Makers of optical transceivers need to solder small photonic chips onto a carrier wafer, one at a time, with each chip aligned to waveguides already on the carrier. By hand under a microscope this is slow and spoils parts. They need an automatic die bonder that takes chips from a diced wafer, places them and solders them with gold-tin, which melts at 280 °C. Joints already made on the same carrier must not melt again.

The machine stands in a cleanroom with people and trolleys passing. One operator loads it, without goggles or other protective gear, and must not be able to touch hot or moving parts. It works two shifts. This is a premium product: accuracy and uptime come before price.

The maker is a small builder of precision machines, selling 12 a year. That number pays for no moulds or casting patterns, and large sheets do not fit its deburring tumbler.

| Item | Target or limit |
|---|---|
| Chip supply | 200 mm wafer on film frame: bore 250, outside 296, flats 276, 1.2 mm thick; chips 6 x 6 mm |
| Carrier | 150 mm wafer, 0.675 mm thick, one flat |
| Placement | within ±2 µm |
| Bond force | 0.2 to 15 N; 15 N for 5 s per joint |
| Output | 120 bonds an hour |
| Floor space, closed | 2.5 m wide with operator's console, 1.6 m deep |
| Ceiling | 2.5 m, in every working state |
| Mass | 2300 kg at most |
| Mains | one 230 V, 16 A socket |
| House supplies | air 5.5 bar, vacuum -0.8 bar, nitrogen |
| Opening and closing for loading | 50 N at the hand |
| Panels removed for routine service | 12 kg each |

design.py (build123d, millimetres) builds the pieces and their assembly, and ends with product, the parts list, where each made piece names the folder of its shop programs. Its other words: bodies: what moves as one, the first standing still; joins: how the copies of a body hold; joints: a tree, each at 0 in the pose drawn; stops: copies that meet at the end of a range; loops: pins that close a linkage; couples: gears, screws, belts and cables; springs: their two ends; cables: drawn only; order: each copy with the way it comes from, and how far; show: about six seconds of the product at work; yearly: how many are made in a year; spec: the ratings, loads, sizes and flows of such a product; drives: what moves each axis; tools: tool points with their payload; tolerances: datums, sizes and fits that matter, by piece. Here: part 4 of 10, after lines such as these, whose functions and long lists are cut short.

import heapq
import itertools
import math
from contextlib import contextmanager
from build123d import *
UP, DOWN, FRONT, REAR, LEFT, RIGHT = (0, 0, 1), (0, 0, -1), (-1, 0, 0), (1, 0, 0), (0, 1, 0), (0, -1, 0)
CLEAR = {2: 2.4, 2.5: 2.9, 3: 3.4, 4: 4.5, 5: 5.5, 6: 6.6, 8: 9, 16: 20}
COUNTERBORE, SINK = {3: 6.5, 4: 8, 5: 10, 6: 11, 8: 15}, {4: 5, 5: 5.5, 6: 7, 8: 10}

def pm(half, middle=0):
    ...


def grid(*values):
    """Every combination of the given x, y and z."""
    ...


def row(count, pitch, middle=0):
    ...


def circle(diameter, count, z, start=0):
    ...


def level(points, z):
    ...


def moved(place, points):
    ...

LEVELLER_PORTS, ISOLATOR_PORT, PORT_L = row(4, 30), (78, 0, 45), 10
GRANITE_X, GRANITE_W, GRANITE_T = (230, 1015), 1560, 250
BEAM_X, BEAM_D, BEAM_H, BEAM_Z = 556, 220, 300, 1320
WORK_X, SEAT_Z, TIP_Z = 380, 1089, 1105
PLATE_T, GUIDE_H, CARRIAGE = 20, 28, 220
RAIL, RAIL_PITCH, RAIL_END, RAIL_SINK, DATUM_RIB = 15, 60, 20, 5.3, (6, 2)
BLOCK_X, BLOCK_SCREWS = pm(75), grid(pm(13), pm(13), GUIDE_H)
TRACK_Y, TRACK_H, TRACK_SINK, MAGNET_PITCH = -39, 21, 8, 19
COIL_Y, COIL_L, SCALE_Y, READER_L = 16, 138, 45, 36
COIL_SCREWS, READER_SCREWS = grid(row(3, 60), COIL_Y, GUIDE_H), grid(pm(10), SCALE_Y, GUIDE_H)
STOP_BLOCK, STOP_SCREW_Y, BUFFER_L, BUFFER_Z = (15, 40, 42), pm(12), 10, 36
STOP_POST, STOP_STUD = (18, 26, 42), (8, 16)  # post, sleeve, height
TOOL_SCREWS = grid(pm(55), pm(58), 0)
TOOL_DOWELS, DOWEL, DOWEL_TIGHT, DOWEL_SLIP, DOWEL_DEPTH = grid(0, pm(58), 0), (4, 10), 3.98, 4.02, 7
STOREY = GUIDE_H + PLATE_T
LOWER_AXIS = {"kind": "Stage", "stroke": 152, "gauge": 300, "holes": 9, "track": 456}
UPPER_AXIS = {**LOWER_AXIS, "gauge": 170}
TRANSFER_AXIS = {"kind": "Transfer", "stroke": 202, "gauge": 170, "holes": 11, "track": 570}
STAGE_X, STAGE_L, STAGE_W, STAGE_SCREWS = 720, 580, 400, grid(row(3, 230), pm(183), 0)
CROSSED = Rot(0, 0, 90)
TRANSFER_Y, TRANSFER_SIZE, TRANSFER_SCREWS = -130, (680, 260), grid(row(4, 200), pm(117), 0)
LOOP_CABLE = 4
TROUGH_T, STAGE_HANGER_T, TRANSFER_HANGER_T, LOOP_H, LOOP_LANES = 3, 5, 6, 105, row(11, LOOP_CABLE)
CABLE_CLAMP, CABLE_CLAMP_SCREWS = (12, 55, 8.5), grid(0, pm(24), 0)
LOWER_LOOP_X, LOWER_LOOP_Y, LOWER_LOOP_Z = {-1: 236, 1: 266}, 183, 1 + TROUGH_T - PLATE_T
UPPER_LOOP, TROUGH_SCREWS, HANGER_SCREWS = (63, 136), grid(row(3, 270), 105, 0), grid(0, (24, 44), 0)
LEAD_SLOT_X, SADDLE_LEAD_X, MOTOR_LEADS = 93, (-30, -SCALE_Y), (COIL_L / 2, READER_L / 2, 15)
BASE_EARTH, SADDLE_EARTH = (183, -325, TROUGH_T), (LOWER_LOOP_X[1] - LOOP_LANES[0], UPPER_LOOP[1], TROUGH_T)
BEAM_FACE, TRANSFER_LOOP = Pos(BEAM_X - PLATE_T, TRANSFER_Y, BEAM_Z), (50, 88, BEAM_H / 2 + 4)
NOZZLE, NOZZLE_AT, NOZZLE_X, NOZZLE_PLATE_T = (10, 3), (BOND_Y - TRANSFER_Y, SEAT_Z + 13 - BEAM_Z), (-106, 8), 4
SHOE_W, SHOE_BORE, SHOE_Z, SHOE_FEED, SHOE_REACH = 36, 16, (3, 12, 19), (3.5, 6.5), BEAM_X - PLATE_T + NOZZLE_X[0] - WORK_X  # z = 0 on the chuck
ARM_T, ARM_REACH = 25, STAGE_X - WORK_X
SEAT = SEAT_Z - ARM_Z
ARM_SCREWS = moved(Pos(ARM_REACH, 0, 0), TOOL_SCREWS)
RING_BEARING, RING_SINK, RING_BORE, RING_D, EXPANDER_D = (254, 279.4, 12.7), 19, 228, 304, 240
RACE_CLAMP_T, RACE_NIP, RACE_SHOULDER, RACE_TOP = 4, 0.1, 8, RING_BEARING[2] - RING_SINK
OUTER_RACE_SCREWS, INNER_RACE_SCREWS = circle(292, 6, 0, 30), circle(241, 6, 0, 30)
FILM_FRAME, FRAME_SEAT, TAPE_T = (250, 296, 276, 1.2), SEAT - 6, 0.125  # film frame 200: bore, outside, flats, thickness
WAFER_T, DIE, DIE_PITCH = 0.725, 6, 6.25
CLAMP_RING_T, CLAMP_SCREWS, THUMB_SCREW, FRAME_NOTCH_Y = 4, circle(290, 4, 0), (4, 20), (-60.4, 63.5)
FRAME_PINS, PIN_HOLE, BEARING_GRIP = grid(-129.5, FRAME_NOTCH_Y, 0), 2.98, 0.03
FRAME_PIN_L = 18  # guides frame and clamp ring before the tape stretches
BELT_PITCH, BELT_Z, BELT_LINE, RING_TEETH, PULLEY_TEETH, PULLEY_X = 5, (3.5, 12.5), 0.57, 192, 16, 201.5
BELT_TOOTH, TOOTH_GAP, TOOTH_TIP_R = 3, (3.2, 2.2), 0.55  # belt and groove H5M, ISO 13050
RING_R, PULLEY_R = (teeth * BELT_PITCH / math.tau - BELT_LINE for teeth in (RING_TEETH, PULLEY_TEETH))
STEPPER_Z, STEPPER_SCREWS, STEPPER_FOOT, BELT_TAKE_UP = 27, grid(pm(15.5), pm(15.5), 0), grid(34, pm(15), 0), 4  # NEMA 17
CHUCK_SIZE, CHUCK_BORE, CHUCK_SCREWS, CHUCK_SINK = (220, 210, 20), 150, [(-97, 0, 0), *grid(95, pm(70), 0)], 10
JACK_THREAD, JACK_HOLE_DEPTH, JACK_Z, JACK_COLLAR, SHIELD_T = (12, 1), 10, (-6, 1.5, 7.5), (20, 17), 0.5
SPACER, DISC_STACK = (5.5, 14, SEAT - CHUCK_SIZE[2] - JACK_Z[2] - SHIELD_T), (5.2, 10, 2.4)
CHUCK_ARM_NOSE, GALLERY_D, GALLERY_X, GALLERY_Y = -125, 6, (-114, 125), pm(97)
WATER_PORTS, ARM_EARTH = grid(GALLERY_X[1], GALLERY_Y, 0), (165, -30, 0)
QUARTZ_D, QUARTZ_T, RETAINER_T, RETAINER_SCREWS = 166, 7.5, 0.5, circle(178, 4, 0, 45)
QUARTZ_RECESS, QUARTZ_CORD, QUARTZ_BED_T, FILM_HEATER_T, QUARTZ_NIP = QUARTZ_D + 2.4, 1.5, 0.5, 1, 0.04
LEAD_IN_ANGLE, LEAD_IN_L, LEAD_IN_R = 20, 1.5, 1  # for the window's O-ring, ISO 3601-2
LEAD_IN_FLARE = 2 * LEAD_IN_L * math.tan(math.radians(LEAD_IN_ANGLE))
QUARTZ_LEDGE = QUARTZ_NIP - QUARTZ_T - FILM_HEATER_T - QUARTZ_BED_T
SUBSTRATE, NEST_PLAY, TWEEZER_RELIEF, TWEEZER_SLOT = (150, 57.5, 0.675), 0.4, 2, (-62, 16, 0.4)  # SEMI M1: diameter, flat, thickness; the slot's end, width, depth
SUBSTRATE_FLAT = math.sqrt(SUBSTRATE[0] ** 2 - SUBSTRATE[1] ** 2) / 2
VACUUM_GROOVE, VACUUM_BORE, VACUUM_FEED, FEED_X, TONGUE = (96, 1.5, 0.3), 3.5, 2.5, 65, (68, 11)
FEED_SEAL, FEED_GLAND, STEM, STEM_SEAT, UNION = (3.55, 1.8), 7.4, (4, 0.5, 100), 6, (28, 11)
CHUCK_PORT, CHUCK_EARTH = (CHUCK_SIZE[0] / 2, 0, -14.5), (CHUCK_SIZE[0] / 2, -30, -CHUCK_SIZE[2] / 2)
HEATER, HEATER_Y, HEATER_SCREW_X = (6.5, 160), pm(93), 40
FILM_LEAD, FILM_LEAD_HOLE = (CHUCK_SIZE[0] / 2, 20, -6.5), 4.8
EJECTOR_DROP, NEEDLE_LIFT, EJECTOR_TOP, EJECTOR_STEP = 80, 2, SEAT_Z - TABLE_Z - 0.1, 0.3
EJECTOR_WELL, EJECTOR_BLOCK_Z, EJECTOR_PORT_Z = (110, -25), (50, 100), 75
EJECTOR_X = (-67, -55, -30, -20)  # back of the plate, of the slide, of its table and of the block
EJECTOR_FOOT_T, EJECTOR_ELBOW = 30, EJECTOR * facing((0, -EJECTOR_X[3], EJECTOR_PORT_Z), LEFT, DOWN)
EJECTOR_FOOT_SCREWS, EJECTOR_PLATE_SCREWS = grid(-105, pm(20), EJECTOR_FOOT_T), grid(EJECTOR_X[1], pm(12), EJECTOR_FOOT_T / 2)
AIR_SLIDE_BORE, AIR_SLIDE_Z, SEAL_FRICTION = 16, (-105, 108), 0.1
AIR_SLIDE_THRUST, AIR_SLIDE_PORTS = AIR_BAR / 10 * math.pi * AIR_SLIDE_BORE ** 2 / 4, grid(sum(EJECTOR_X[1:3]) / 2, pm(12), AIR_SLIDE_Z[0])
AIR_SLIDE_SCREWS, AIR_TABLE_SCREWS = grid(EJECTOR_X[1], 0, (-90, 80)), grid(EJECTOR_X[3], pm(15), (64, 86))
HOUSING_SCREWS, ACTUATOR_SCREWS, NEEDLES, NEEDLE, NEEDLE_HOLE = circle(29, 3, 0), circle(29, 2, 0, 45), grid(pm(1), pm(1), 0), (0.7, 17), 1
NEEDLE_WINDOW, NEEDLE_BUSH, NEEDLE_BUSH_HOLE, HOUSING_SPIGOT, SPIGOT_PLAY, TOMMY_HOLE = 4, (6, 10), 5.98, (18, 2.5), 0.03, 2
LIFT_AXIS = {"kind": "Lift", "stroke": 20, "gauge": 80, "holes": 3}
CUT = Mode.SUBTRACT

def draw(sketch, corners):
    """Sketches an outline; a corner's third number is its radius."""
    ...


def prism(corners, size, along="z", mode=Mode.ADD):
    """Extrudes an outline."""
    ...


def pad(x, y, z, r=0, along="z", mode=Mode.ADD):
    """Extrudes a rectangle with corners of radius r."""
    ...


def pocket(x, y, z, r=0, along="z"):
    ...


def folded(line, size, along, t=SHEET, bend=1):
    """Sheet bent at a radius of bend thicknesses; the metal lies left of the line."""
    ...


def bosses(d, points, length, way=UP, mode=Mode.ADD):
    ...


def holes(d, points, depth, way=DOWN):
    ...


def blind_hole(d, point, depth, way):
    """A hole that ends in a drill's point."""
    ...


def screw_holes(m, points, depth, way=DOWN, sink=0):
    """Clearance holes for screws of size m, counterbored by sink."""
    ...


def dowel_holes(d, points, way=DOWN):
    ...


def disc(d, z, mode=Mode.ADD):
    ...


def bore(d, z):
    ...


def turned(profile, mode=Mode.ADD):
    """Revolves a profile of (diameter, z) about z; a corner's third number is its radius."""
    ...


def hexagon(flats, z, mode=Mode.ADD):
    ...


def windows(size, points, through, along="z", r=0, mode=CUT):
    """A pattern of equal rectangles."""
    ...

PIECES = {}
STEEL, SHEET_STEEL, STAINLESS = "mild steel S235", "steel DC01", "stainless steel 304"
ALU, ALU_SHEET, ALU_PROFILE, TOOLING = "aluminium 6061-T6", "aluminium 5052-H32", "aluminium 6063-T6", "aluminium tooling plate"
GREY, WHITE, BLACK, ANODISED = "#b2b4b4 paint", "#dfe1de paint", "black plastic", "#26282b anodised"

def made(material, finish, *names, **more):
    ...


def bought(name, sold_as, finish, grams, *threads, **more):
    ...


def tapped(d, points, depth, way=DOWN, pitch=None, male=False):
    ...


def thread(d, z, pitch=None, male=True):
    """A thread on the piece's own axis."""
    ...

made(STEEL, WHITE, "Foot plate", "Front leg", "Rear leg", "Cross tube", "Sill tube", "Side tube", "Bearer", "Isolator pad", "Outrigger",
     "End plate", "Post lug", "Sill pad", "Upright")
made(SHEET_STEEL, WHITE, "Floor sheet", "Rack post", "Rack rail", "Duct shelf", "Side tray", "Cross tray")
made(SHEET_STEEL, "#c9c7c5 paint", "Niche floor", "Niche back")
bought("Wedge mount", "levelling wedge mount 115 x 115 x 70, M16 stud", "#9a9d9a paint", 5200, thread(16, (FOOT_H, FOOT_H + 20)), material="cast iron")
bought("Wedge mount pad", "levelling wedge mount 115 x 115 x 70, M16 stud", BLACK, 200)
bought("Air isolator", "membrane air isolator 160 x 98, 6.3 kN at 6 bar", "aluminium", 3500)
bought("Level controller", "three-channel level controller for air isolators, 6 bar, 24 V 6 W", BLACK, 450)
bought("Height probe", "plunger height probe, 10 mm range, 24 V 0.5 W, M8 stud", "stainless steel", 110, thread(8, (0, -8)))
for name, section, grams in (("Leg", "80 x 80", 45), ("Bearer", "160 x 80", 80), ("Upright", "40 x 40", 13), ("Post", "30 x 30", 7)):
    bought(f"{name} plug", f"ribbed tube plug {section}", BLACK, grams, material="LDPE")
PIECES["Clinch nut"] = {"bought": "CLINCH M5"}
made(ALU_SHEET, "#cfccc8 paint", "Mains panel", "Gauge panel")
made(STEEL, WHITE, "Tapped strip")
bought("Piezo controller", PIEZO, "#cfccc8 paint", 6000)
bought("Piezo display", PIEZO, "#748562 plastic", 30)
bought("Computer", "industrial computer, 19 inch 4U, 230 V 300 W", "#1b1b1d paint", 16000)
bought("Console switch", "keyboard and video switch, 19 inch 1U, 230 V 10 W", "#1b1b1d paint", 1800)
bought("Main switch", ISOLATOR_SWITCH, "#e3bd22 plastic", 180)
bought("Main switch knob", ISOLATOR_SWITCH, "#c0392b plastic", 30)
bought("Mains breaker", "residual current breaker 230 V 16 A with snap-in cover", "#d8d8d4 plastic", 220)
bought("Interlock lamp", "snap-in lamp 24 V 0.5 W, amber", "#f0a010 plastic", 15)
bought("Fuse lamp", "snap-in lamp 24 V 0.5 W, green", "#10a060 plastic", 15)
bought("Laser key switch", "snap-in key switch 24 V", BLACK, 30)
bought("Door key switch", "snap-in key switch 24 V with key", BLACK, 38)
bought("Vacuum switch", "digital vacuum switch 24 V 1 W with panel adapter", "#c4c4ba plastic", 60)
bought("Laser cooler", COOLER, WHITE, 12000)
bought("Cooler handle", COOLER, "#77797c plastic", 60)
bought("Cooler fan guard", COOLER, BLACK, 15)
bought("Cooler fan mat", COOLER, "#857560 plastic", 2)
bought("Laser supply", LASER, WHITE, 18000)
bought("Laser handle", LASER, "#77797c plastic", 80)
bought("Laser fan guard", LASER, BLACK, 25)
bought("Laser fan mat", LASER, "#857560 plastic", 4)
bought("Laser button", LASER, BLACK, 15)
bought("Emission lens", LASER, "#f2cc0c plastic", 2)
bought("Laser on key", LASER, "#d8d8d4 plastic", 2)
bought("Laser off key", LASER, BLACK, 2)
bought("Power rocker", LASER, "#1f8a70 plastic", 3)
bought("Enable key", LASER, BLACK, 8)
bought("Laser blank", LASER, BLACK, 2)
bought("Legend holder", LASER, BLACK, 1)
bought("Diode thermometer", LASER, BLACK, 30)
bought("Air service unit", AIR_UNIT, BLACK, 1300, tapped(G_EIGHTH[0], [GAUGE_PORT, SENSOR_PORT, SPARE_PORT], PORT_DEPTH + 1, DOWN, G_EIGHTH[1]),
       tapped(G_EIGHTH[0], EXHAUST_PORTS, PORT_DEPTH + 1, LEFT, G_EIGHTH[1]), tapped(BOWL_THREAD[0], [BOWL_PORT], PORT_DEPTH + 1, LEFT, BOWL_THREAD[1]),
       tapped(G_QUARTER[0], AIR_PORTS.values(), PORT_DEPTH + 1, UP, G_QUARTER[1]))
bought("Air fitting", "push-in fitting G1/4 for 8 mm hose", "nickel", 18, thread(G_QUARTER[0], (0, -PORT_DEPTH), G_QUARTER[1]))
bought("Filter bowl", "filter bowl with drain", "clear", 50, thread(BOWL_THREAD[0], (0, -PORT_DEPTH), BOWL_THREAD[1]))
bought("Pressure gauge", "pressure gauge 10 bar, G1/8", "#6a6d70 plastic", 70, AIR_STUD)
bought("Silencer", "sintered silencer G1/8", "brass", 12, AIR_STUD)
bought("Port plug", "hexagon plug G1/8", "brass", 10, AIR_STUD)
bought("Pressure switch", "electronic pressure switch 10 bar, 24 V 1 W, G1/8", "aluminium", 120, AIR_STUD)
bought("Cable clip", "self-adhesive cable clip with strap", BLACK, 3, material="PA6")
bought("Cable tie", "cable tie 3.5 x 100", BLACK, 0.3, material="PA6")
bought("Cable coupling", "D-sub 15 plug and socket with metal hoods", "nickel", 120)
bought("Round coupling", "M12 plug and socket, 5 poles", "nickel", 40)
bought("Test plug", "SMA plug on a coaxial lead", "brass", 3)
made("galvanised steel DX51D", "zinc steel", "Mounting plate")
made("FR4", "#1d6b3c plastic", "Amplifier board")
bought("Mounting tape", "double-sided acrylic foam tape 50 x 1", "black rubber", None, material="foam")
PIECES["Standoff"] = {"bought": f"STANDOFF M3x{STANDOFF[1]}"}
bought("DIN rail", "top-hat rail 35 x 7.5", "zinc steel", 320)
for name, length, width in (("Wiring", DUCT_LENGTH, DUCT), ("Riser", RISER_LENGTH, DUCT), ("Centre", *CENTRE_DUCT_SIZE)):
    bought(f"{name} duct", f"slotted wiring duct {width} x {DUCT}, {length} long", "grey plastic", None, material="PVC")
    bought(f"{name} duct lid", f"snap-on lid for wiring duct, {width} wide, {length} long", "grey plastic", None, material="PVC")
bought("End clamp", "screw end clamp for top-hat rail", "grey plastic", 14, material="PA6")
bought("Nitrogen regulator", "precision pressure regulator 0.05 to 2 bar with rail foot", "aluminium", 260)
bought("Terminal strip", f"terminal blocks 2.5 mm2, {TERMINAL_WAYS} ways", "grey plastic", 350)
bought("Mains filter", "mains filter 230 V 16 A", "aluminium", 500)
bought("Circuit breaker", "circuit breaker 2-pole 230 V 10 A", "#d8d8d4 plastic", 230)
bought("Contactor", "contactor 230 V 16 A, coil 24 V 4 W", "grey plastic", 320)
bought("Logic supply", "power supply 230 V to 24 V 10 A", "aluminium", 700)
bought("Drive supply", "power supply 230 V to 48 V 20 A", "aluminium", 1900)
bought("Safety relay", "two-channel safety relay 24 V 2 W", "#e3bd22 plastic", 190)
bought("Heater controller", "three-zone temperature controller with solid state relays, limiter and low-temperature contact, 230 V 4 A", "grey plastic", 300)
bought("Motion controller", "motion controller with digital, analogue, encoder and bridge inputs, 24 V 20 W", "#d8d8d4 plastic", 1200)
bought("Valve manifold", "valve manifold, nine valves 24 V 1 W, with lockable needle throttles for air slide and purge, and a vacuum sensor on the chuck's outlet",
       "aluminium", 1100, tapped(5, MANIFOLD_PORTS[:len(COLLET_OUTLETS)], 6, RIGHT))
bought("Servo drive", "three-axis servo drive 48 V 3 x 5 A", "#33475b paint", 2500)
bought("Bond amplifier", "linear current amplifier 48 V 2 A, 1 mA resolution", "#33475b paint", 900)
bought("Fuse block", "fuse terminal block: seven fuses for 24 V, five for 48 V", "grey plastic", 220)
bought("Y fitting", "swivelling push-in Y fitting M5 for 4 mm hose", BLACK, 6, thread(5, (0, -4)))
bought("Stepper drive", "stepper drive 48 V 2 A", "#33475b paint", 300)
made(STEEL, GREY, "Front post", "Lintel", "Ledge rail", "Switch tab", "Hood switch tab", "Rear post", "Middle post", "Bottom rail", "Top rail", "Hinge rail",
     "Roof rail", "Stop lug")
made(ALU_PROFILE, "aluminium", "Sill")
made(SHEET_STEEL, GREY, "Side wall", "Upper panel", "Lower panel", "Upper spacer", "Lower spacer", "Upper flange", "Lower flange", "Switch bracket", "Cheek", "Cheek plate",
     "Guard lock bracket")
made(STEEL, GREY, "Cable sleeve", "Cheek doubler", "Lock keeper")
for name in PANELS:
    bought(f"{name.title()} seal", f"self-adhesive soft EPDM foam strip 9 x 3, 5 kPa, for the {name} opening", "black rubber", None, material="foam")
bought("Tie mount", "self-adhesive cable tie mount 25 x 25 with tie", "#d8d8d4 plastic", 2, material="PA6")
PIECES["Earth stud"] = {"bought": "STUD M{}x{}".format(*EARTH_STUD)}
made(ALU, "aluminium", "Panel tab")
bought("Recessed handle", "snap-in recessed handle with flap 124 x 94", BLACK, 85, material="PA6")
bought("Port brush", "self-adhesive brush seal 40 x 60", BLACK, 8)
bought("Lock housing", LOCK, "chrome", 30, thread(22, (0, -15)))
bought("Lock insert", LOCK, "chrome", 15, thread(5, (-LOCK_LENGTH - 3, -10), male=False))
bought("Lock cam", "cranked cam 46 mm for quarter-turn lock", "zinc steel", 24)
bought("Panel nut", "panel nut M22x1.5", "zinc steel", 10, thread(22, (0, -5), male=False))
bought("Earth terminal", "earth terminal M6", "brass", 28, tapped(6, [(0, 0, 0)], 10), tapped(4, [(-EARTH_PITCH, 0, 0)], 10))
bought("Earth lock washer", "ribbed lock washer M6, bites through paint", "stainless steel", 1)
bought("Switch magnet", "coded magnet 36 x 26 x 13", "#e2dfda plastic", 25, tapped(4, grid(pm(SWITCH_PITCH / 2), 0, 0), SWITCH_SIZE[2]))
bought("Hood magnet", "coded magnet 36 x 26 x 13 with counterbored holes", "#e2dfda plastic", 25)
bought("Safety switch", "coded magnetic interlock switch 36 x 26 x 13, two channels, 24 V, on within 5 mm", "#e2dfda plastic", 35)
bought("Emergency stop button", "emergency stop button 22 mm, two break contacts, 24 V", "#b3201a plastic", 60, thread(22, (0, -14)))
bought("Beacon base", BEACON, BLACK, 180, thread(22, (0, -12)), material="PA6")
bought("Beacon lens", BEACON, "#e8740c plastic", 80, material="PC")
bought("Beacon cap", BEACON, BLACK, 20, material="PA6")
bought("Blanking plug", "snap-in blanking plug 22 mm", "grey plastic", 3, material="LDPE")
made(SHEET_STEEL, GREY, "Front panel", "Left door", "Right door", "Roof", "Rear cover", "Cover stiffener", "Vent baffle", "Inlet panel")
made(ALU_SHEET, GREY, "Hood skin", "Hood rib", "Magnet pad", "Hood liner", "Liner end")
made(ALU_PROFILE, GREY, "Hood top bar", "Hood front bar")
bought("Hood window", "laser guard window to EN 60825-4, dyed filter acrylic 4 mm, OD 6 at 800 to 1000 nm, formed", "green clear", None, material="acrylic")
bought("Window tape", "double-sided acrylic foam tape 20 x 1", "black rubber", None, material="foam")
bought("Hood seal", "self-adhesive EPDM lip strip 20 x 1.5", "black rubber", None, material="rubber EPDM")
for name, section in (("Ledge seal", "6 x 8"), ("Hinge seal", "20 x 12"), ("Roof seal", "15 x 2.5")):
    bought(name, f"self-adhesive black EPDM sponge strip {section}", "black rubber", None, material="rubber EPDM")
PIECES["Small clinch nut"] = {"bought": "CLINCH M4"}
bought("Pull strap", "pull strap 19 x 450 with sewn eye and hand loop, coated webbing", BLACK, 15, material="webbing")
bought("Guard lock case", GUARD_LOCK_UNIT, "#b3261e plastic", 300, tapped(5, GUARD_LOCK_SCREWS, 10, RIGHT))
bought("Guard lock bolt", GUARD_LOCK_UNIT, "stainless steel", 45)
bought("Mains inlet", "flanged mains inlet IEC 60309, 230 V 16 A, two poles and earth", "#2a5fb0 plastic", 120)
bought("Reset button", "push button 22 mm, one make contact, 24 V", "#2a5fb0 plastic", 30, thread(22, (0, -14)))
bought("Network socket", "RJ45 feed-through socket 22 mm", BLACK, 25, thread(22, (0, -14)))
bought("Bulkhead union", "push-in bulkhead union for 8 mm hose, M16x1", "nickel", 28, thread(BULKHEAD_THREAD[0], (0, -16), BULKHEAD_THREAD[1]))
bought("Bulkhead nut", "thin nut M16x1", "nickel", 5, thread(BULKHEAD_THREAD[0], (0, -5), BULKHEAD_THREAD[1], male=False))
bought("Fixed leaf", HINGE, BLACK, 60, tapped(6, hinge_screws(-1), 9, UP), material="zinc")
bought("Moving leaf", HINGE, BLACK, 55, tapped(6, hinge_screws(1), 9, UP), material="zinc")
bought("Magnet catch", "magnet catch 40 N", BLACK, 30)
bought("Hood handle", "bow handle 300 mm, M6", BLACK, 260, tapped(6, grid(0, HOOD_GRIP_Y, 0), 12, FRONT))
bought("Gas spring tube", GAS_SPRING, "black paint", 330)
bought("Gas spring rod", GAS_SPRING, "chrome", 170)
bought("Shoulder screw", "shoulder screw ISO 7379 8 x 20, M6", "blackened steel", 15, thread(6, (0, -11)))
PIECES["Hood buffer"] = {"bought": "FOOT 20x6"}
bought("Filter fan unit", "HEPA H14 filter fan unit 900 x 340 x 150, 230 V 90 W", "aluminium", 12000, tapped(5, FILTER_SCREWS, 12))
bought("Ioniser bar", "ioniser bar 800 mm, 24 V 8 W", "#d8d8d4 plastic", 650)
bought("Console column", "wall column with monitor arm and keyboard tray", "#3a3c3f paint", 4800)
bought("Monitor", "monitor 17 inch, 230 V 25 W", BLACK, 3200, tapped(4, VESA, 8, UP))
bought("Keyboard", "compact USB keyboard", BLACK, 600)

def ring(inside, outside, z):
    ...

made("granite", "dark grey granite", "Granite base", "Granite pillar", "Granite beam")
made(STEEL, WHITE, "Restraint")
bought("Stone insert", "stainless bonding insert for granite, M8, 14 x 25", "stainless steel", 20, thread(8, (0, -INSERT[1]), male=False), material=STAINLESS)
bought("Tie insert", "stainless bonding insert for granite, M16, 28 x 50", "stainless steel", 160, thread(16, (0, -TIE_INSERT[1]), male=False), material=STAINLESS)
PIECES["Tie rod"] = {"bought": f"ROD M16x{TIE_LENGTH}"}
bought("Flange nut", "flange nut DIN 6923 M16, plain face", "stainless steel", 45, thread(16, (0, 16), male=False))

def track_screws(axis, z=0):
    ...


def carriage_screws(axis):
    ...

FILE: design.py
def make_carriage():
    with BuildPart() as part:
        pad(CARRIAGE, CARRIAGE, (-PLATE_T, 0), 6)
        screw_holes(4, level(carriage_screws(UPPER_AXIS), 0), PLATE_T, sink=SINK[4])
        holes(6, TOOL_SCREWS, PLATE_T)
        dowel_holes(DOWEL_TIGHT, TOOL_DOWELS)
        holes(4, [(TRANSFER_LOOP[1], -y, 0) for _, y, _ in HANGER_SCREWS], 12)
        pocket(pm(7, LEAD_SLOT_X), (COIL_Y - 8, SCALE_Y + 8), (-PLATE_T, 0), 6.5)
    return part.part


def make_dowel():
    with BuildPart() as part:
        disc(DOWEL[0], pm(DOWEL[1] / 2))
        chamfer(part.edges().filter_by(GeomType.CIRCLE), 0.3)
    return part.part


def make_stop_block():
    length, width, height = STOP_BLOCK
    with BuildPart() as part:
        pad(length, width, (0, height), 2)
        screw_holes(5, grid(0, STOP_SCREW_Y, height), height, sink=SINK[5])
        holes(4, [(-length / 2, 0, BUFFER_Z)], length, REAR)
    return part.part


def make_end_buffer():
    with BuildPart() as part:
        turned([(0, -8), (4, -8), (4, 0), (12, 0), (10, BUFFER_L), (0, BUFFER_L)])
    return part.part


def make_stop_post():
    (post, sleeve, height), (d, length) = STOP_POST, STOP_STUD
    with BuildPart() as part:
        turned([(0, -length), (d, -length), (d, 0), (post, 0), (post, GUIDE_H), (sleeve, GUIDE_H), (sleeve, height), (0, height)])
        hexagon(22, (0, 8))
    return part.part


def rail_section(play=0):
    half = [(RAIL / 2 + play, 0), (RAIL / 2 + play, 6), (5.5 + play, 8), (5.5 + play, 10), (RAIL / 2 + play, 12), (RAIL / 2 + play, RAIL + play)]
    return half + [(-y, z) for y, z in half[::-1]]


def rail_length(axis):
    return (axis["holes"] - 1) * RAIL_PITCH + 2 * RAIL_END


def guide_rail(axis):
    with BuildPart() as part:
        prism(rail_section(), rail_length(axis), "x")
        screw_holes(4, grid(row(axis["holes"], RAIL_PITCH), 0, RAIL), RAIL, sink=RAIL_SINK)
    return part.part


def make_stage_rail():
    return guide_rail(LOWER_AXIS)


def make_transfer_rail():
    return guide_rail(TRANSFER_AXIS)


def make_lift_rail():
    return guide_rail(LIFT_AXIS)


def make_guide_block():
    with BuildPart() as part:
        pad(40, 34, (4.3, GUIDE_H))
        pad(61, 33, (4.8, GUIDE_H - 1))  # return caps and wipers
        bosses(5, [(30.5, 0, GUIDE_H - 6)], 4.5, REAR)  # grease nipple
        prism(rail_section(0.04), 61, "x", CUT)
        holes(4, BLOCK_SCREWS, 7)
    return part.part


def magnet_track(axis):
    with BuildPart() as part:
        pad(axis["track"], (TRACK_Y - 6, COIL_Y - 10), (0, TRACK_H))
        pocket(axis["track"], (TRACK_Y + 6, COIL_Y), (6.5, 14.5))
        gaps = row(axis["track"] // MAGNET_PITCH + 1, MAGNET_PITCH)
        windows((3, 14), grid(gaps, TRACK_H / 2), (TRACK_Y + 6, COIL_Y), "y")
        screw_holes(4, track_screws(axis, TRACK_H), TRACK_H, sink=TRACK_SINK)
    return part.part


def make_stage_magnet_track():
    return magnet_track(LOWER_AXIS)


def make_transfer_magnet_track():
    return magnet_track(TRANSFER_AXIS)


def make_linear_motor_coil():
    with BuildPart() as part:
        pad(COIL_L, pm(8, COIL_Y), (3, GUIDE_H))
        pad(COIL_L, (TRACK_Y + 8, COIL_Y), (7.3, 13.7))
        holes(4, COIL_SCREWS, 7)
    return part.part


def glass_scale(axis):
    with BuildPart() as part:
        pad(2 * axis["stroke"] + 40, 15, (0, 3))
    return part.part


def make_stage_scale():
    return glass_scale(LOWER_AXIS)


def make_transfer_scale():
    return glass_scale(TRANSFER_AXIS)


def make_encoder_head():
    with BuildPart() as part:
        pad(READER_L, pm(7, SCALE_Y), (3.8, GUIDE_H), 2)
        holes(4, READER_SCREWS, 7)
    return part.part


def lower_clamp(inward):
    return Pos(LOWER_LOOP_X[inward], inward * LOWER_LOOP_Y, LOWER_LOOP_Z) * CROSSED


def make_base_trough():
    """Lies under the rear screws of a stage's base and carries the lower loop."""
    screws, edge, floor = [p for p in moved(CROSSED, STAGE_SCREWS) if p[0] > 0], STAGE_W / 2 + 2, LOWER_LOOP_Z - TROUGH_T
    with BuildPart() as part:
        folded([(screws[0][0] - 10, 0), (edge, 0), (edge, floor), (GRANITE_X[1] - STAGE_X, floor)], STAGE_L + 100, "y", TROUGH_T)
        screw_holes(8, screws, TROUGH_T, UP)
        holes(3, [p for inward in pm(1) for p in moved(lower_clamp(inward), CABLE_CLAMP_SCREWS)], TROUGH_T)
        holes(4, [BASE_EARTH], TROUGH_T)
    return part.part


def make_saddle_trough():
    """Its floor carries the upper loop, its shelf the moving end of the lower one."""
    wall, shelf = LOWER_LOOP_Y - 13, LOWER_LOOP_Z + LOOP_H - STOREY
    with BuildPart() as part:
        folded([(CARRIAGE / 2 - 10, 0), (wall, 0), (wall, shelf - TROUGH_T), (wall + 22, shelf - TROUGH_T)], STAGE_L + 10, "x", TROUGH_T)
        screw_holes(3, TROUGH_SCREWS, TROUGH_T, UP)
        for inward in pm(1):
            holes(3, moved(Pos(inward * UPPER_LOOP[0], UPPER_LOOP[1]), CABLE_CLAMP_SCREWS), TROUGH_T, UP)
            holes(3, moved(Pos(inward * LOWER_LOOP_X[inward], LOWER_LOOP_Y, shelf) * CROSSED, CABLE_CLAMP_SCREWS), TROUGH_T)
        windows((44, 13), grid(pm(30), UPPER_LOOP[1]), (0, TROUGH_T), r=3)
        holes(4, [SADDLE_EARTH], TROUGH_T)
    return part.part


def make_beam_trough():
    screws, top = [(0, u, -v) for u, v, _ in TRANSFER_SCREWS if u > 0 > v], TRANSFER_LOOP[2] - TROUGH_T
    with BuildPart() as part:
        folded([(0, screws[0][2] - 12), (0, top), (TRANSFER_LOOP[0] + 30, top)], (TRANSFER_LOOP[1] - 28, screws[1][1] + 20), "y", TROUGH_T)
        screw_holes(8, screws, TROUGH_T, FRONT)
        holes(3, moved(Pos(*TRANSFER_LOOP) * CROSSED, CABLE_CLAMP_SCREWS), TROUGH_T)
    return part.part


def make_stage_hanger():
    """Stands on a stage's arm and carries the moving end of the upper loop."""
    under = TROUGH_T + LOOP_H - STOREY - ARM_T - STAGE_HANGER_T
    with BuildPart() as part:
        folded([(16, 0), (64, 0), (64 + under, under), (UPPER_LOOP[1] + 30, under)], 24, "x", STAGE_HANGER_T, 1.5)
        screw_holes(4, HANGER_SCREWS, STAGE_HANGER_T, UP)
        holes(3, moved(Pos(0, UPPER_LOOP[1], under), CABLE_CLAMP_SCREWS), STAGE_HANGER_T, UP)
    return part.part


def make_transfer_hanger():
    x, under = TRANSFER_LOOP[0], TRANSFER_LOOP[2] + LOOP_H - TRANSFER_HANGER_T
    with BuildPart() as part:
        folded([(-STOREY, 14), (-STOREY, under), (x + 30, under)], 40, "y", TRANSFER_HANGER_T, 1.5)
        screw_holes(4, [(-STOREY, 0, z) for _, z, _ in HANGER_SCREWS], TRANSFER_HANGER_T, FRONT)
        holes(3, moved(Pos(x, 0, under) * CROSSED, CABLE_CLAMP_SCREWS), TRANSFER_HANGER_T, UP)
    return part.part


def make_flat_cable_clamp():
    length, width, height = CABLE_CLAMP
    with BuildPart() as part:
        pad(length, width, (0, height), 2)
        pocket(length, len(LOOP_LANES) * LOOP_CABLE, (0, LOOP_CABLE - 0.2))
        screw_holes(3, CABLE_CLAMP_SCREWS, height, UP)
    return part.part


def make_nozzle_plate():
    (y, z), screws = NOZZLE_AT, [(0, u, -v) for u, v, _ in TRANSFER_SCREWS if u < 0 < v]
    (_, first, high), (_, last, _) = screws
    with BuildPart() as part:
        prism([*grid(first - 14, pm(-12, high), 5), *grid(pm(10, y), z - 8, 5), *grid(last + 14, pm(12, high), 5)], (-NOZZLE_PLATE_T, 0), "x")
        screw_holes(8, screws, NOZZLE_PLATE_T, FRONT)
        holes(NOZZLE[0] + 0.1, [(0, y, z)], NOZZLE_PLATE_T, FRONT)
    return part.part


def make_gas_nozzle():
    """Carries the gas shoe and feeds it."""
    (d, wall), length = NOZZLE, NOZZLE_X[1] - NOZZLE_X[0]
    with BuildPart() as part:
        turned([(5, 0), (d, 0), (d, -length), (d - 2 * wall, -length), (d - 2 * wall, -8), (5, -8)])
    return part.part


def make_gas_shoe():
    """A chamber of nitrogen round the bond: the collet dips in from above, and the gas leaves over the substrate."""
    (under, top, heel), half, (feed, aim) = SHOE_Z, SHOE_W / 2, SHOE_FEED
    inlet = Vector(SHOE_REACH, 0, NOZZLE_AT[1] + BEAM_Z - SEAT_Z)
    way = (Vector(0, 0, aim) - inlet).normalized()
    with BuildPart() as part:
        prism([(-half, under), (SHOE_REACH, under), (SHOE_REACH, heel), (SHOE_REACH - 10, heel), (half, top, 10), (-half, top)], SHOE_W, "y")
        bore(SHOE_BORE, (under, top))
        holes(feed, [inlet - way], SHOE_REACH, way)
    return part.part


GUIDE, LINEAR_MOTOR = "profile rail guide size 15, preloaded, with wipers and grease nipple", "ironless linear motor 48 V, 58 N, 200 N peak"
made(TOOLING, "aluminium", "Stage base", "Transfer base")
made(ALU, ANODISED, "Saddle", "Carriage")
made(ALU, "aluminium", "Stop block")
made(STAINLESS, "stainless steel", "Base trough", "Saddle trough", "Beam trough", "Nozzle plate", "Gas nozzle", "Gas shoe")
made(ALU_SHEET, "aluminium", "Stage hanger", "Transfer hanger")
bought("Flat cable clamp", "end clamp for trackless flat cable, 44 wide, with rubber pad", BLACK, 6)
bought("End buffer", "stud buffer 12 x 10, M4", "#2a5fb0 plastic", 4, thread(4, (0, -8)))
bought("Stop post", "stopper pin M8 with urethane sleeve 26 x 14, 42 high", "blackened steel", 95, thread(STOP_STUD[0], (0, -STOP_STUD[1])))
bought("Dowel", "hardened dowel pin ISO 8734 {} m6 x {}".format(*DOWEL), "steel", 1, material="hardened steel 100Cr6")
bought("Guide block", GUIDE, "steel", 180, tapped(4, BLOCK_SCREWS, 7))
for axis in (LOWER_AXIS, TRANSFER_AXIS, LIFT_AXIS):
    bought(f"{axis['kind']} rail", GUIDE, "steel", round(1.45 * rail_length(axis)))
for axis in (LOWER_AXIS, TRANSFER_AXIS):
    bought(f"{axis['kind']} magnet track", LINEAR_MOTOR, "nickel", round(4.8 * axis["track"]))
    bought(f"{axis['kind']} scale", f"glass encoder scale, 20 um pitch, {2 * axis['stroke'] + 40} long", "gold", 45, material="glass")
bought("Linear motor coil", LINEAR_MOTOR, BLACK, 220, tapped(4, COIL_SCREWS, 7))
bought("Encoder head", "linear encoder read head 5 V 1 W, 20 nm, with index and limit switches", "#1e6b45 paint", 35, tapped(4, READER_SCREWS, 7))


# ======== Wafer ring

def arm_holes(inward):
    screw_holes(6, ARM_SCREWS, ARM_T, sink=SINK[6])
    holes(4, [(ARM_REACH + UPPER_LOOP[0], inward * y, 0) for _, y, _ in HANGER_SCREWS], 12)


def make_wafer_arm():
    nose, end = RING_D / 2 + 8, ARM_REACH + 75
    with BuildPart() as part:
        prism([(-nose, -nose, 150), (110, -nose, 60), (230, -80, 60), (end, -80, 8), (end, 80, 8), (230, 80, 60), (110, nose, 60), (-nose, nose, 150)], (-ARM_T, 0))
        bore(RING_BEARING[1] - RACE_SHOULDER, (-ARM_T, 0))
        bore(RING_BEARING[1] - BEARING_GRIP, (-RING_SINK, 0))
        bore(RING_D + 1, (RACE_TOP - RACE_NIP, 0))
        holes(4, level(OUTER_RACE_SCREWS, RACE_TOP - RACE_NIP), 12)
        arm_holes(-1)
        holes(5, moved(Pos(PULLEY_X, 0), STEPPER_FOOT), 14)
    return part.part


def bearing_ring(size, outer):
    inside, outside, width = size
    middle = (inside + outside) / 2 + (0.04 if outer else -0.04)
    seat = outside if outer else inside
    with BuildPart() as part:
        turned([(seat, 0), (middle, 0), (middle, width / 2 - 1.5), (middle + 3, width / 2), (middle, width / 2 + 1.5), (middle, width), (seat, width)])
    return part.part


def make_ring_bearing_outer():
    return bearing_ring(RING_BEARING, True)


def make_ring_bearing_inner():
    return bearing_ring(RING_BEARING, False)


def make_wafer_mount():
    seat, shoulder, teeth_z = RING_BEARING[0] + BEARING_GRIP, RING_BEARING[0] + RACE_SHOULDER, (BELT_Z[0] - 1.5, BELT_Z[1] + 1.5)
    foot, rim = RACE_NIP - RING_SINK, RING_D - 5
    with BuildPart() as part:
        turned([(RING_BORE, foot), (seat - 1, foot), (seat, foot + 1.5), (seat, RACE_TOP), (shoulder, RACE_TOP), (shoulder, teeth_z[0]),
                (rim, teeth_z[0]), (rim, FRAME_SEAT), (272, FRAME_SEAT),
                (272, FRAME_SEAT - 4), (EXPANDER_D, FRAME_SEAT - 4), (EXPANDER_D, FRAME_SEAT - 10), (RING_BORE, FRAME_SEAT - 10)])
        with BuildSketch(mode=Mode.PRIVATE) as tooth:  # between two 5M tooth gaps
            draw(tooth, [(0, 0), *circle(2 * RING_R + 2, RING_TEETH, 0)[:2]])
            Circle(RING_R, mode=Mode.INTERSECT)
            Circle(rim / 2, mode=CUT)
            with PolarLocations(RING_R, 2, 0, 360 / RING_TEETH, endpoint=True):
                SlotOverall(2 * TOOTH_GAP[1], TOOTH_GAP[0], mode=CUT)
            fillet(tooth.vertices().sort_by(Axis.X)[-2:], TOOTH_TIP_R)
        with BuildSketch(Plane.XY.offset(teeth_z[0])), PolarLocations(0, RING_TEETH):
            add(tooth.sketch)
        extrude(amount=teeth_z[1] - teeth_z[0])
        holes(PIN_HOLE, level(FRAME_PINS, FRAME_SEAT), 7)
        holes(4, level(CLAMP_SCREWS, FRAME_SEAT), 18)
        holes(4, level(INNER_RACE_SCREWS, foot), 12, UP)
    return part.part


def race_clamp(inside, outside, screws):
    """Holds one ring of the bearing against its shoulder."""
    with BuildPart() as part:
        disc(outside, (0, RACE_CLAMP_T))
        bore(inside, (0, RACE_CLAMP_T))
        screw_holes(4, screws, RACE_CLAMP_T, UP)
    return part.part


def make_outer_race_clamp():
    return race_clamp(RING_BEARING[1] - RACE_SHOULDER, RING_D, OUTER_RACE_SCREWS)


def make_inner_race_clamp():
    return race_clamp(RING_BORE, RING_BEARING[0] + RACE_SHOULDER, INNER_RACE_SCREWS)


def make_expander_ring():
    with BuildPart() as part:
        disc(EXPANDER_D + 0.04, (FRAME_SEAT - 10, SEAT))
        fillet(part.edges().sort_by(Axis.Z)[-1], 2)
        chamfer(part.edges().sort_by(Axis.Z)[0], 0.5)
        bore(RING_BORE, (FRAME_SEAT - 10, SEAT))
    return part.part


def make_clamp_ring():
    with BuildPart() as part:
        disc(RING_D, (0, CLAMP_RING_T))
        bore(FILM_FRAME[0] + 6, (0, CLAMP_RING_T))
        screw_holes(4, CLAMP_SCREWS + FRAME_PINS, CLAMP_RING_T, UP)
    return part.part


def make_thumb_screw():
    m, length = THUMB_SCREW
    with BuildPart() as part:
        turned([(0, -length), (m, -length), (m, 0), (15, 0), (16, 0.5), (16, 3), (15, 3.5), (0, 3.5)])
        holes(0.8, circle(16, 36, 3.5), 3.5)  # knurl
    return part.part


def make_frame_pin():
    with BuildPart() as part:
        disc(3, (0, FRAME_PIN_L))
    return part.part


def make_film_frame():
    inside, outside, flats, t = FILM_FRAME
    with BuildPart() as part:
        disc(outside, (0, t))
        pad(flats, flats, (0, t), mode=Mode.INTERSECT)
        bore(inside, (0, t))
        for y in FRAME_NOTCH_Y:
            prism([(-flats / 2, y - 6), (12 - flats / 2, y), (-flats / 2, y + 6)], (0, t), mode=CUT)
    return part.part


def make_dicing_tape():
    rise = SEAT - FRAME_SEAT
    under = [(0, rise), (EXPANDER_D, rise), (FILM_FRAME[0] - 1, -TAPE_T), (270, -TAPE_T)]
    with BuildPart() as part:
        turned(under + [(d, z + TAPE_T) for d, z in under[::-1]])
    return part.part


def make_diced_wafer():
    with BuildPart() as part:
        disc(200, (0, WAFER_T))
        prism([(-101, -2), (-99, 0), (-101, 2)], (0, WAFER_T), mode=CUT)
        pocket(DIE_PITCH, (-14.5 * DIE_PITCH, DIE_PITCH / 2), (0, WAFER_T))
    return part.part


def make_die():
    with BuildPart() as part:
        pad(DIE, DIE, (0, WAFER_T))
    return part.part


def make_stepper_bracket():
    with BuildPart() as part:
        prism([(-22, STEPPER_Z), (-22, STEPPER_Z - 6), (24, STEPPER_Z - 6), (24, 0), (44, 0), (44, STEPPER_Z)], 46, "y")
        bore(22.1, (0, STEPPER_Z))
        screw_holes(3, level(STEPPER_SCREWS, STEPPER_Z), 6)
        for width, floor in ((CLEAR[5], 0), (COUNTERBORE[5], STEPPER_Z - SINK[5])):  # slots, to tension the belt
            with BuildSketch(Plane.XY.offset(floor)), Locations(STEPPER_FOOT):
                SlotCenterToCenter(BELT_TAKE_UP, width)
            extrude(amount=STEPPER_Z, mode=CUT)
    return part.part


def make_stepper_case():
    with BuildPart() as part:
        pad(42.3, 42.3, (0, 56), 5)
        disc(22, (-2, 0))
        bore(5.1, (-2, 20))
        bore(20.2, (19.9, 40.1))
        holes(3, STEPPER_SCREWS, 5, UP)
    return part.part


def make_stepper_shaft():
    with BuildPart() as part:
        disc(5, (-24, 20))
        disc(20, (20, 40))
        pocket(5, (2, 3), (-24, -6))
    return part.part


def make_belt_pulley():
    with BuildPart() as part:
        disc(2 * PULLEY_R, (BELT_Z[0] - 0.5, BELT_Z[1] + 0.5))
        holes(3.2, circle(2 * PULLEY_R - 1, PULLEY_TEETH, BELT_Z[1] + 0.5), 10)
        bosses(28, grid(0, 0, (BELT_Z[0] - 1.5, BELT_Z[1] + 0.5)), 1)
        disc(13, (BELT_Z[1] + 1.5, 20))
        bore(5, (0, 20))
        holes(3, [(0, 0, 17)], 7, LEFT)
    return part.part


def make_toothed_belt():
    lean = math.asin((RING_R - PULLEY_R) / PULLEY_X)
    with BuildPart() as part:
        for back, mode in ((1.7, Mode.ADD), (0.02, CUT)):
            big, small = RING_R + back, PULLEY_R + back
            a, b = (big * math.sin(lean), big * math.cos(lean)), (PULLEY_X + small * math.sin(lean), small * math.cos(lean))
            with BuildSketch(Plane.XY.offset(BELT_Z[0])):
                with BuildLine():
                    ThreePointArc(a, (-big, 0), (a[0], -a[1]))
                    Line((a[0], -a[1]), (b[0], -b[1]))
                    ThreePointArc((b[0], -b[1]), (PULLEY_X + small, 0), b)
                    Line(b, a)
                make_face()
            extrude(amount=BELT_Z[1] - BELT_Z[0], mode=mode)
        run = Vector(b) - Vector(a)
        teeth = [Vector(a) + run.normalized() * s for s in range(6 * BELT_PITCH, int(run.length) - 2 * BELT_PITCH, BELT_PITCH)]
        bosses(BELT_TOOTH, [(p.X, side * p.Y, BELT_Z[0]) for p in teeth for side in pm(1)], BELT_Z[1] - BELT_Z[0])
    return part.part


RING_UNIT, STEPPER = "thin-section four-point bearing 254 x 279.4 x 12.7, cleanroom grease", "stepper motor NEMA 17 with multi-turn absolute encoder, 48 V, 0.4 N m"
made(TOOLING, "aluminium", "Wafer arm")
made(ALU, "aluminium", "Wafer mount", "Stepper bracket")
made(ALU, ANODISED, "Expander ring")
made(STAINLESS, "stainless steel", "Clamp ring", "Outer race clamp", "Inner race clamp")
PIECES["Frame pin"] = {"bought": f"ISO2338 3x{FRAME_PIN_L}"}
bought("Thumb screw", "knurled thumb screw DIN 653 M{} x {}, with nylon patch".format(*THUMB_SCREW), "stainless steel", 7, thread(THUMB_SCREW[0], (-3, -THUMB_SCREW[1])))
bought("Ring bearing outer", RING_UNIT, "steel", 420)
bought("Ring bearing inner", RING_UNIT, "steel", 400)
bought("Stepper case", STEPPER, "black paint", 340, tapped(3, STEPPER_SCREWS, 5, UP))
bought("Stepper shaft", STEPPER, "steel", 60)
bought("Belt pulley", "toothed pulley 5M, 16 teeth, bore 5", "aluminium", 15, tapped(3, [(0, 2.5, 17)], 4, LEFT))
bought("Toothed belt", "toothed belt 1025-5M-9", "black rubber", 35, material="rubber")
bought("Film frame", "film frame 200", "stainless steel", 165, prop=True)
bought("Dicing tape", "dicing tape", "#4f86c6 plastic", 8, prop=True)
bought("Diced wafer", "diced wafer 200", "#59607a plastic", 53, prop=True)
bought("Die", "photonic die 6 x 6", "#59607a plastic", 0.06, prop=True)


# ======== Heated chuck

def make_chuck_arm():
    """Water from the cooler runs round the opening and keeps the chuck's heat out of the arm's length."""
    half, nose, end = CARRIAGE / 2, CHUCK_ARM_NOSE, ARM_REACH + 75
    with BuildPart() as part:
        prism([(nose, -half, 6), (140, -half, 60), (230, -80, 60), (end, -80, 8), (end, 80, 8), (230, 80, 60), (140, half, 60), (nose, half, 6)], (-ARM_T, 0))
        bore(CHUCK_BORE + 20, (-ARM_T, 0))
        arm_holes(1)
        holes(5, CHUCK_SCREWS, ARM_T)
        holes(JACK_THREAD[0], CHUCK_SCREWS, JACK_HOLE_DEPTH)
        holes(4, [ARM_EARTH], 12)
        holes(GALLERY_D, grid(nose, GALLERY_Y, -ARM_T / 2), GALLERY_X[1] + GALLERY_D - nose, REAR)
        holes(GALLERY_D, [(GALLERY_X[0], -half, -ARM_T / 2)], half + GALLERY_Y[1] + GALLERY_D, LEFT)
        holes(5, WATER_PORTS, ARM_T / 2 - 1)
    return part.part


def make_gallery_plug():
    with BuildPart() as part:
        disc(GALLERY_D + 0.04, (-6.5, 0))
        bore(4, (-1, 0))
    return part.part


def make_jack_bush():
    """Three of them set the chuck parallel to the collet; the chuck's screws pass through and lock them."""
    (d, pitch), (foot, under, top), (collar, flats) = JACK_THREAD, JACK_Z, JACK_COLLAR
    with BuildPart() as part:
        turned([(CLEAR[5], foot), (d, foot), (d, 0), (d - 1.5 * pitch, 0), (d - 1.5 * pitch, under), (collar, under), (collar, top), (CLEAR[5], top)])
        pad(2 * collar, flats, (foot, top), mode=Mode.INTERSECT)
    return part.part


def make_heat_shield():
    with BuildPart() as part:
        pad(*CHUCK_SIZE[:2], (0, SHIELD_T), 10)
        bore(CHUCK_BORE + 4, (0, SHIELD_T))
        screw_holes(5, CHUCK_SCREWS, SHIELD_T, UP)
    return part.part

def make_chuck_spacer():
    return ring(*SPACER[:2], (0, SPACER[2]))


def make_disc_washers():
    """Keep a chuck screw tight as it outgrows the Invar."""
    return ring(*DISC_STACK[:2], (0, DISC_STACK[2]))


def beam_opening(z, margin=0):
    """Cuts the laser's way, all but the tongue that brings the vacuum under the window."""
    with BuildSketch(Plane.XY.offset(z[0])) as way:
        Circle(CHUCK_BORE / 2 + margin)
        with Locations((TONGUE[0], 0)):
            Circle(TONGUE[1] - margin, mode=CUT)
        fillet(way.vertices().sort_by(Axis.X)[-2:], 4)
    extrude(way.sketch, z[1] - z[0], dir=UP, mode=CUT)


def make_heated_chuck():
    """Its cartridges hold the window's rim at the substrate's temperature."""
    length, width, t = CHUCK_SIZE
    with BuildPart() as part:
        pad(length, width, (-t, 0), 10)
        beam_opening((-t, 0))
        turned([(0, QUARTZ_LEDGE), (QUARTZ_RECESS, QUARTZ_LEDGE), (QUARTZ_RECESS, -LEAD_IN_L, LEAD_IN_R), (QUARTZ_RECESS + LEAD_IN_FLARE, 0), (0, 0)], CUT)
        pocket((-length / 2, 0), TWEEZER_SLOT[1], (-TWEEZER_RELIEF, 0))
        blind_hole(VACUUM_BORE, CHUCK_PORT, length / 2 - FEED_X + 2, FRONT)
        holes(VACUUM_FEED, [(FEED_X, 0, QUARTZ_LEDGE)], QUARTZ_LEDGE - CHUCK_PORT[2])
        holes(5, [CHUCK_PORT], 8, FRONT)
        holes(4, [CHUCK_EARTH], 12, FRONT)
        holes(FILM_LEAD_HOLE, [FILM_LEAD], (length - CHUCK_BORE) / 2, FRONT)
        holes(CLEAR[5], CHUCK_SCREWS, t)
        holes(COUNTERBORE[6], CHUCK_SCREWS, CHUCK_SINK)
        holes(3, RETAINER_SCREWS, 8)
        holes(HEATER[0] + 0.05, grid(length / 2, HEATER_Y, -t / 2), length, FRONT)
        holes(3, grid(HEATER_SCREW_X, HEATER_Y, 0), t / 2)
    return part.part


def window_rim():
    """A lead-in with a rounded edge at each face, so that the O-ring goes on uncut."""
    face = QUARTZ_D - LEAD_IN_FLARE
    return [(face, -QUARTZ_T), (QUARTZ_D, LEAD_IN_L - QUARTZ_T, LEAD_IN_R), (QUARTZ_D, -LEAD_IN_L, LEAD_IN_R), (face, 0)]


def make_chuck_window():
    """The laser heats the joint through it. Vacuum rises to its groove from below; a slot lets tweezers under the substrate's rim."""
    (side, width, depth), (slot_end, slot_width, slot_depth) = VACUUM_GROOVE, TWEEZER_SLOT
    with BuildPart() as part:
        turned([(0, -QUARTZ_T), *window_rim(), (0, 0)])
        windows((side + width, width), grid(0, pm(side / 2)), (-depth, 0))
        windows((width, side + width), grid(pm(side / 2), 0), (-depth, 0))
        pocket((side / 2, FEED_X), width, (-depth, 0))
        holes(VACUUM_FEED, [(FEED_X, 0, 0)], QUARTZ_T)
        pocket((-QUARTZ_D, slot_end), slot_width, (-slot_depth, 0))
    return part.part


def make_window_heater():
    """A clear heating film on thin quartz: it makes good what the whole window loses, so the substrate is evenly warm."""
    with BuildPart() as part:
        disc(QUARTZ_D, (-FILM_HEATER_T, 0))
        holes(FEED_GLAND, [(FEED_X, 0, 0)], FILM_HEATER_T)
    return part.part


def make_window_bed():
    """Keeps the quartz off the metal; its hole and the heater's are the gland of the vacuum feed's O-ring."""
    with BuildPart() as part:
        disc(QUARTZ_D, (0, QUARTZ_BED_T))
        beam_opening((0, QUARTZ_BED_T), 0.5)
        holes(FEED_GLAND, [(FEED_X, 0, 0)], QUARTZ_BED_T, UP)
    return part.part


def make_feed_seal():
    inside, cord = FEED_SEAL
    with BuildPart() as part:
        Torus((inside + cord) / 2, cord / 2)
    return part.part


def make_window_seal():
    """Squeezed by a fifth, it centres the quartz."""
    with BuildPart() as part:
        Torus((QUARTZ_D + QUARTZ_RECESS) / 4, QUARTZ_CORD / 2)
    return part.part


def make_vacuum_stem():
    """A thin tube, whose far end stays under 40 C for the hose."""
    d, wall, length = STEM
    return ring(d - 2 * wall, d, (0, length))


def make_compression_fitting():
    with BuildPart() as part:
        turned([(0, -4), (5, -4), (5, 0), (8, 0), (8, 17), (0, 17)])
        hexagon(10, (0, 4))
        hexagon(10, (8, 17))
        bore(2.5, (-4, 17))
        bore(STEM[0], (STEM_SEAT, 17))
    return part.part


def make_hose_union():
    length, socket = UNION
    with BuildPart() as part:
        turned([(4, 0), (9, 0), (9, length), (4, length), (4, length - socket), (2.5, length - socket), (2.5, socket), (4, socket)])
    return part.part


def make_window_retainer():
    """Clamps the window, and is the nest for the substrate's rim and flat (wafer pocket 150)."""
    with BuildPart() as part:
        disc(188, (0, RETAINER_T))
        bore(SUBSTRATE[0] + 2 * NEST_PLAY, (0, RETAINER_T))
        pad((SUBSTRATE_FLAT + NEST_PLAY, QUARTZ_D / 2), SUBSTRATE[1] + 10, (0, RETAINER_T))
        pocket((-QUARTZ_D, 0), TWEEZER_SLOT[1] + 2, (0, RETAINER_T))
        screw_holes(3, RETAINER_SCREWS, RETAINER_T, UP)
    return part.part


def make_cartridge_heater():
    with BuildPart() as part:
        disc(HEATER[0], pm(HEATER[1] / 2))
    return part.part


def make_chuck_earth_screw():
    with BuildPart() as part:
        with Locations((0, 0, 1)):
            add(make_pan_screw(4, 8))
        disc(9, (0, 1))  # captive toothed washer
    return part.part


def make_substrate_wafer():
    with BuildPart() as part:
        disc(SUBSTRATE[0], (0, SUBSTRATE[2]))
        pocket((SUBSTRATE_FLAT, SUBSTRATE[0]), SUBSTRATE[0], (0, SUBSTRATE[2]))
    return part.part


made(TOOLING, "aluminium", "Chuck arm", threads=tapped(JACK_THREAD[0], CHUCK_SCREWS, JACK_HOLE_DEPTH, pitch=JACK_THREAD[1]))
made(STAINLESS, "stainless steel", "Jack bush", threads=thread(JACK_THREAD[0], (JACK_Z[0], 0), JACK_THREAD[1]))
made("ceramic steatite", "#e8e4d8 ceramic", "Chuck spacer")
made("nickel alloy Invar", "nickel", "Window retainer")
made(STAINLESS, "stainless steel", "Vacuum stem", "Heat shield")
made("polyimide", "#b5772a plastic", "Window bed")
made("nickel alloy Invar", "nickel", "Heated chuck", threads=tapped(5, [CHUCK_PORT], 8, FRONT))
made("quartz glass", "clear", "Chuck window")
bought("Window seal", "O-ring 165 x 1.5, FFKM for 325 C", "black rubber", 2, material="FFKM rubber")
bought("Feed seal", "O-ring {} x {}, FFKM for 325 C".format(*FEED_SEAL), "black rubber", 0.1, material="FFKM rubber")
bought("Window heater", "transparent ITO film heater on quartz 166 x 1, 230 V 250 W with Pt100 and thermal fuse", "clear", 48, material="quartz glass")
bought("Disc washers", "stack of four conical washers 10 x 5.2 x 0.5, nickel alloy 718", "steel", 1)
bought("Gallery plug", "expander sealing plug 6 x 6.5, stainless", "stainless steel", 1)
bought("Compression fitting", "all-metal stainless compression fitting M5 for 4 mm tube, 400 C", "stainless steel", 8, thread(5, (0, -4)))
bought("Hose union", "union, compression ferrule for 4 mm tube to push-in for 4 mm hose", "nickel", 6)
bought("Cartridge heater", "cartridge heater 6.5 x 160, 230 V 200 W with thermocouple and thermal fuse", "stainless steel", 28)
bought("Chuck earth screw", "earthing screw M4 x 8 with captive toothed washer", "stainless steel", 2, thread(4, (0, -7)))
bought("Substrate wafer", "substrate wafer 150", "#8a7f55 plastic", 28, prop=True)


# ======== Ejector

def make_ejector_foot():
    with BuildPart() as part:
        pad((-125, EJECTOR_X[0]), 70, (0, EJECTOR_FOOT_T), 3)
        screw_holes(8, EJECTOR_FOOT_SCREWS, EJECTOR_FOOT_T, sink=SINK[8])
        holes(5, [(EJECTOR_X[0], y, z) for _, y, z in EJECTOR_PLATE_SCREWS], 18, FRONT)
    return part.part


def make_ejector_plate():
    t = EJECTOR_X[1] - EJECTOR_X[0]
    with BuildPart() as part:
        pad(EJECTOR_X[:2], 50, (-105, 105), 3, "x")
        screw_holes(5, EJECTOR_PLATE_SCREWS, t, FRONT, sink=SINK[5])
        screw_holes(5, AIR_SLIDE_SCREWS, t, FRONT)
    return part.part


def air_slide_tongue(z, play, mode):
    x = EJECTOR_X[2]
    prism([(x + 0.1, -8 - play), (x + 0.1, 8 + play), (x - 8 - play, 13 + play), (x - 8 - play, -13 - play)], z, mode=mode)


def make_air_slide_body():
    with BuildPart() as part:
        pad(EJECTOR_X[1:3], 50, AIR_SLIDE_Z, 2)
        air_slide_tongue((EJECTOR_BLOCK_Z[0] - EJECTOR_DROP, EJECTOR_BLOCK_Z[1]), 0.05, CUT)
        holes(5, AIR_SLIDE_SCREWS, 10, REAR)
        holes(4, AIR_SLIDE_PORTS, PORT_L, UP)  # push-in ports, up and down
    return part.part


def make_air_slide_table():
    with BuildPart() as part:
        pad((EJECTOR_X[2] + 0.1, EJECTOR_X[3]), 44, EJECTOR_BLOCK_Z)
        air_slide_tongue(EJECTOR_BLOCK_Z, 0, Mode.ADD)
        holes(4, AIR_TABLE_SCREWS, 8, FRONT)
    return part.part


def make_ejector_block():
    side, (bottom, top) = -2 * EJECTOR_X[3], EJECTOR_BLOCK_Z
    with BuildPart() as part:
        pad(side, side, EJECTOR_BLOCK_Z, 2)
        bore(NEEDLE_BUSH_HOLE, EJECTOR_BLOCK_Z)
        bore(HOUSING_SPIGOT[0], (top - HOUSING_SPIGOT[1], top))
        bore(10, (bottom, bottom + 16))
        screw_holes(4, [(side / 2, y, z) for _, y, z in AIR_TABLE_SCREWS], side, FRONT)
        holes(3, level(HOUSING_SCREWS, top), 9)
        holes(3, level(ACTUATOR_SCREWS, bottom), 9, UP)
        holes(2.8, [(0, 5.5, top)], top - EJECTOR_PORT_Z + 2)  # vacuum to the housing
        holes(2.5, [(0, side / 2, EJECTOR_PORT_Z)], 14.2, RIGHT)
        holes(5, [(0, side / 2, EJECTOR_PORT_Z)], 7, RIGHT)
    return part.part
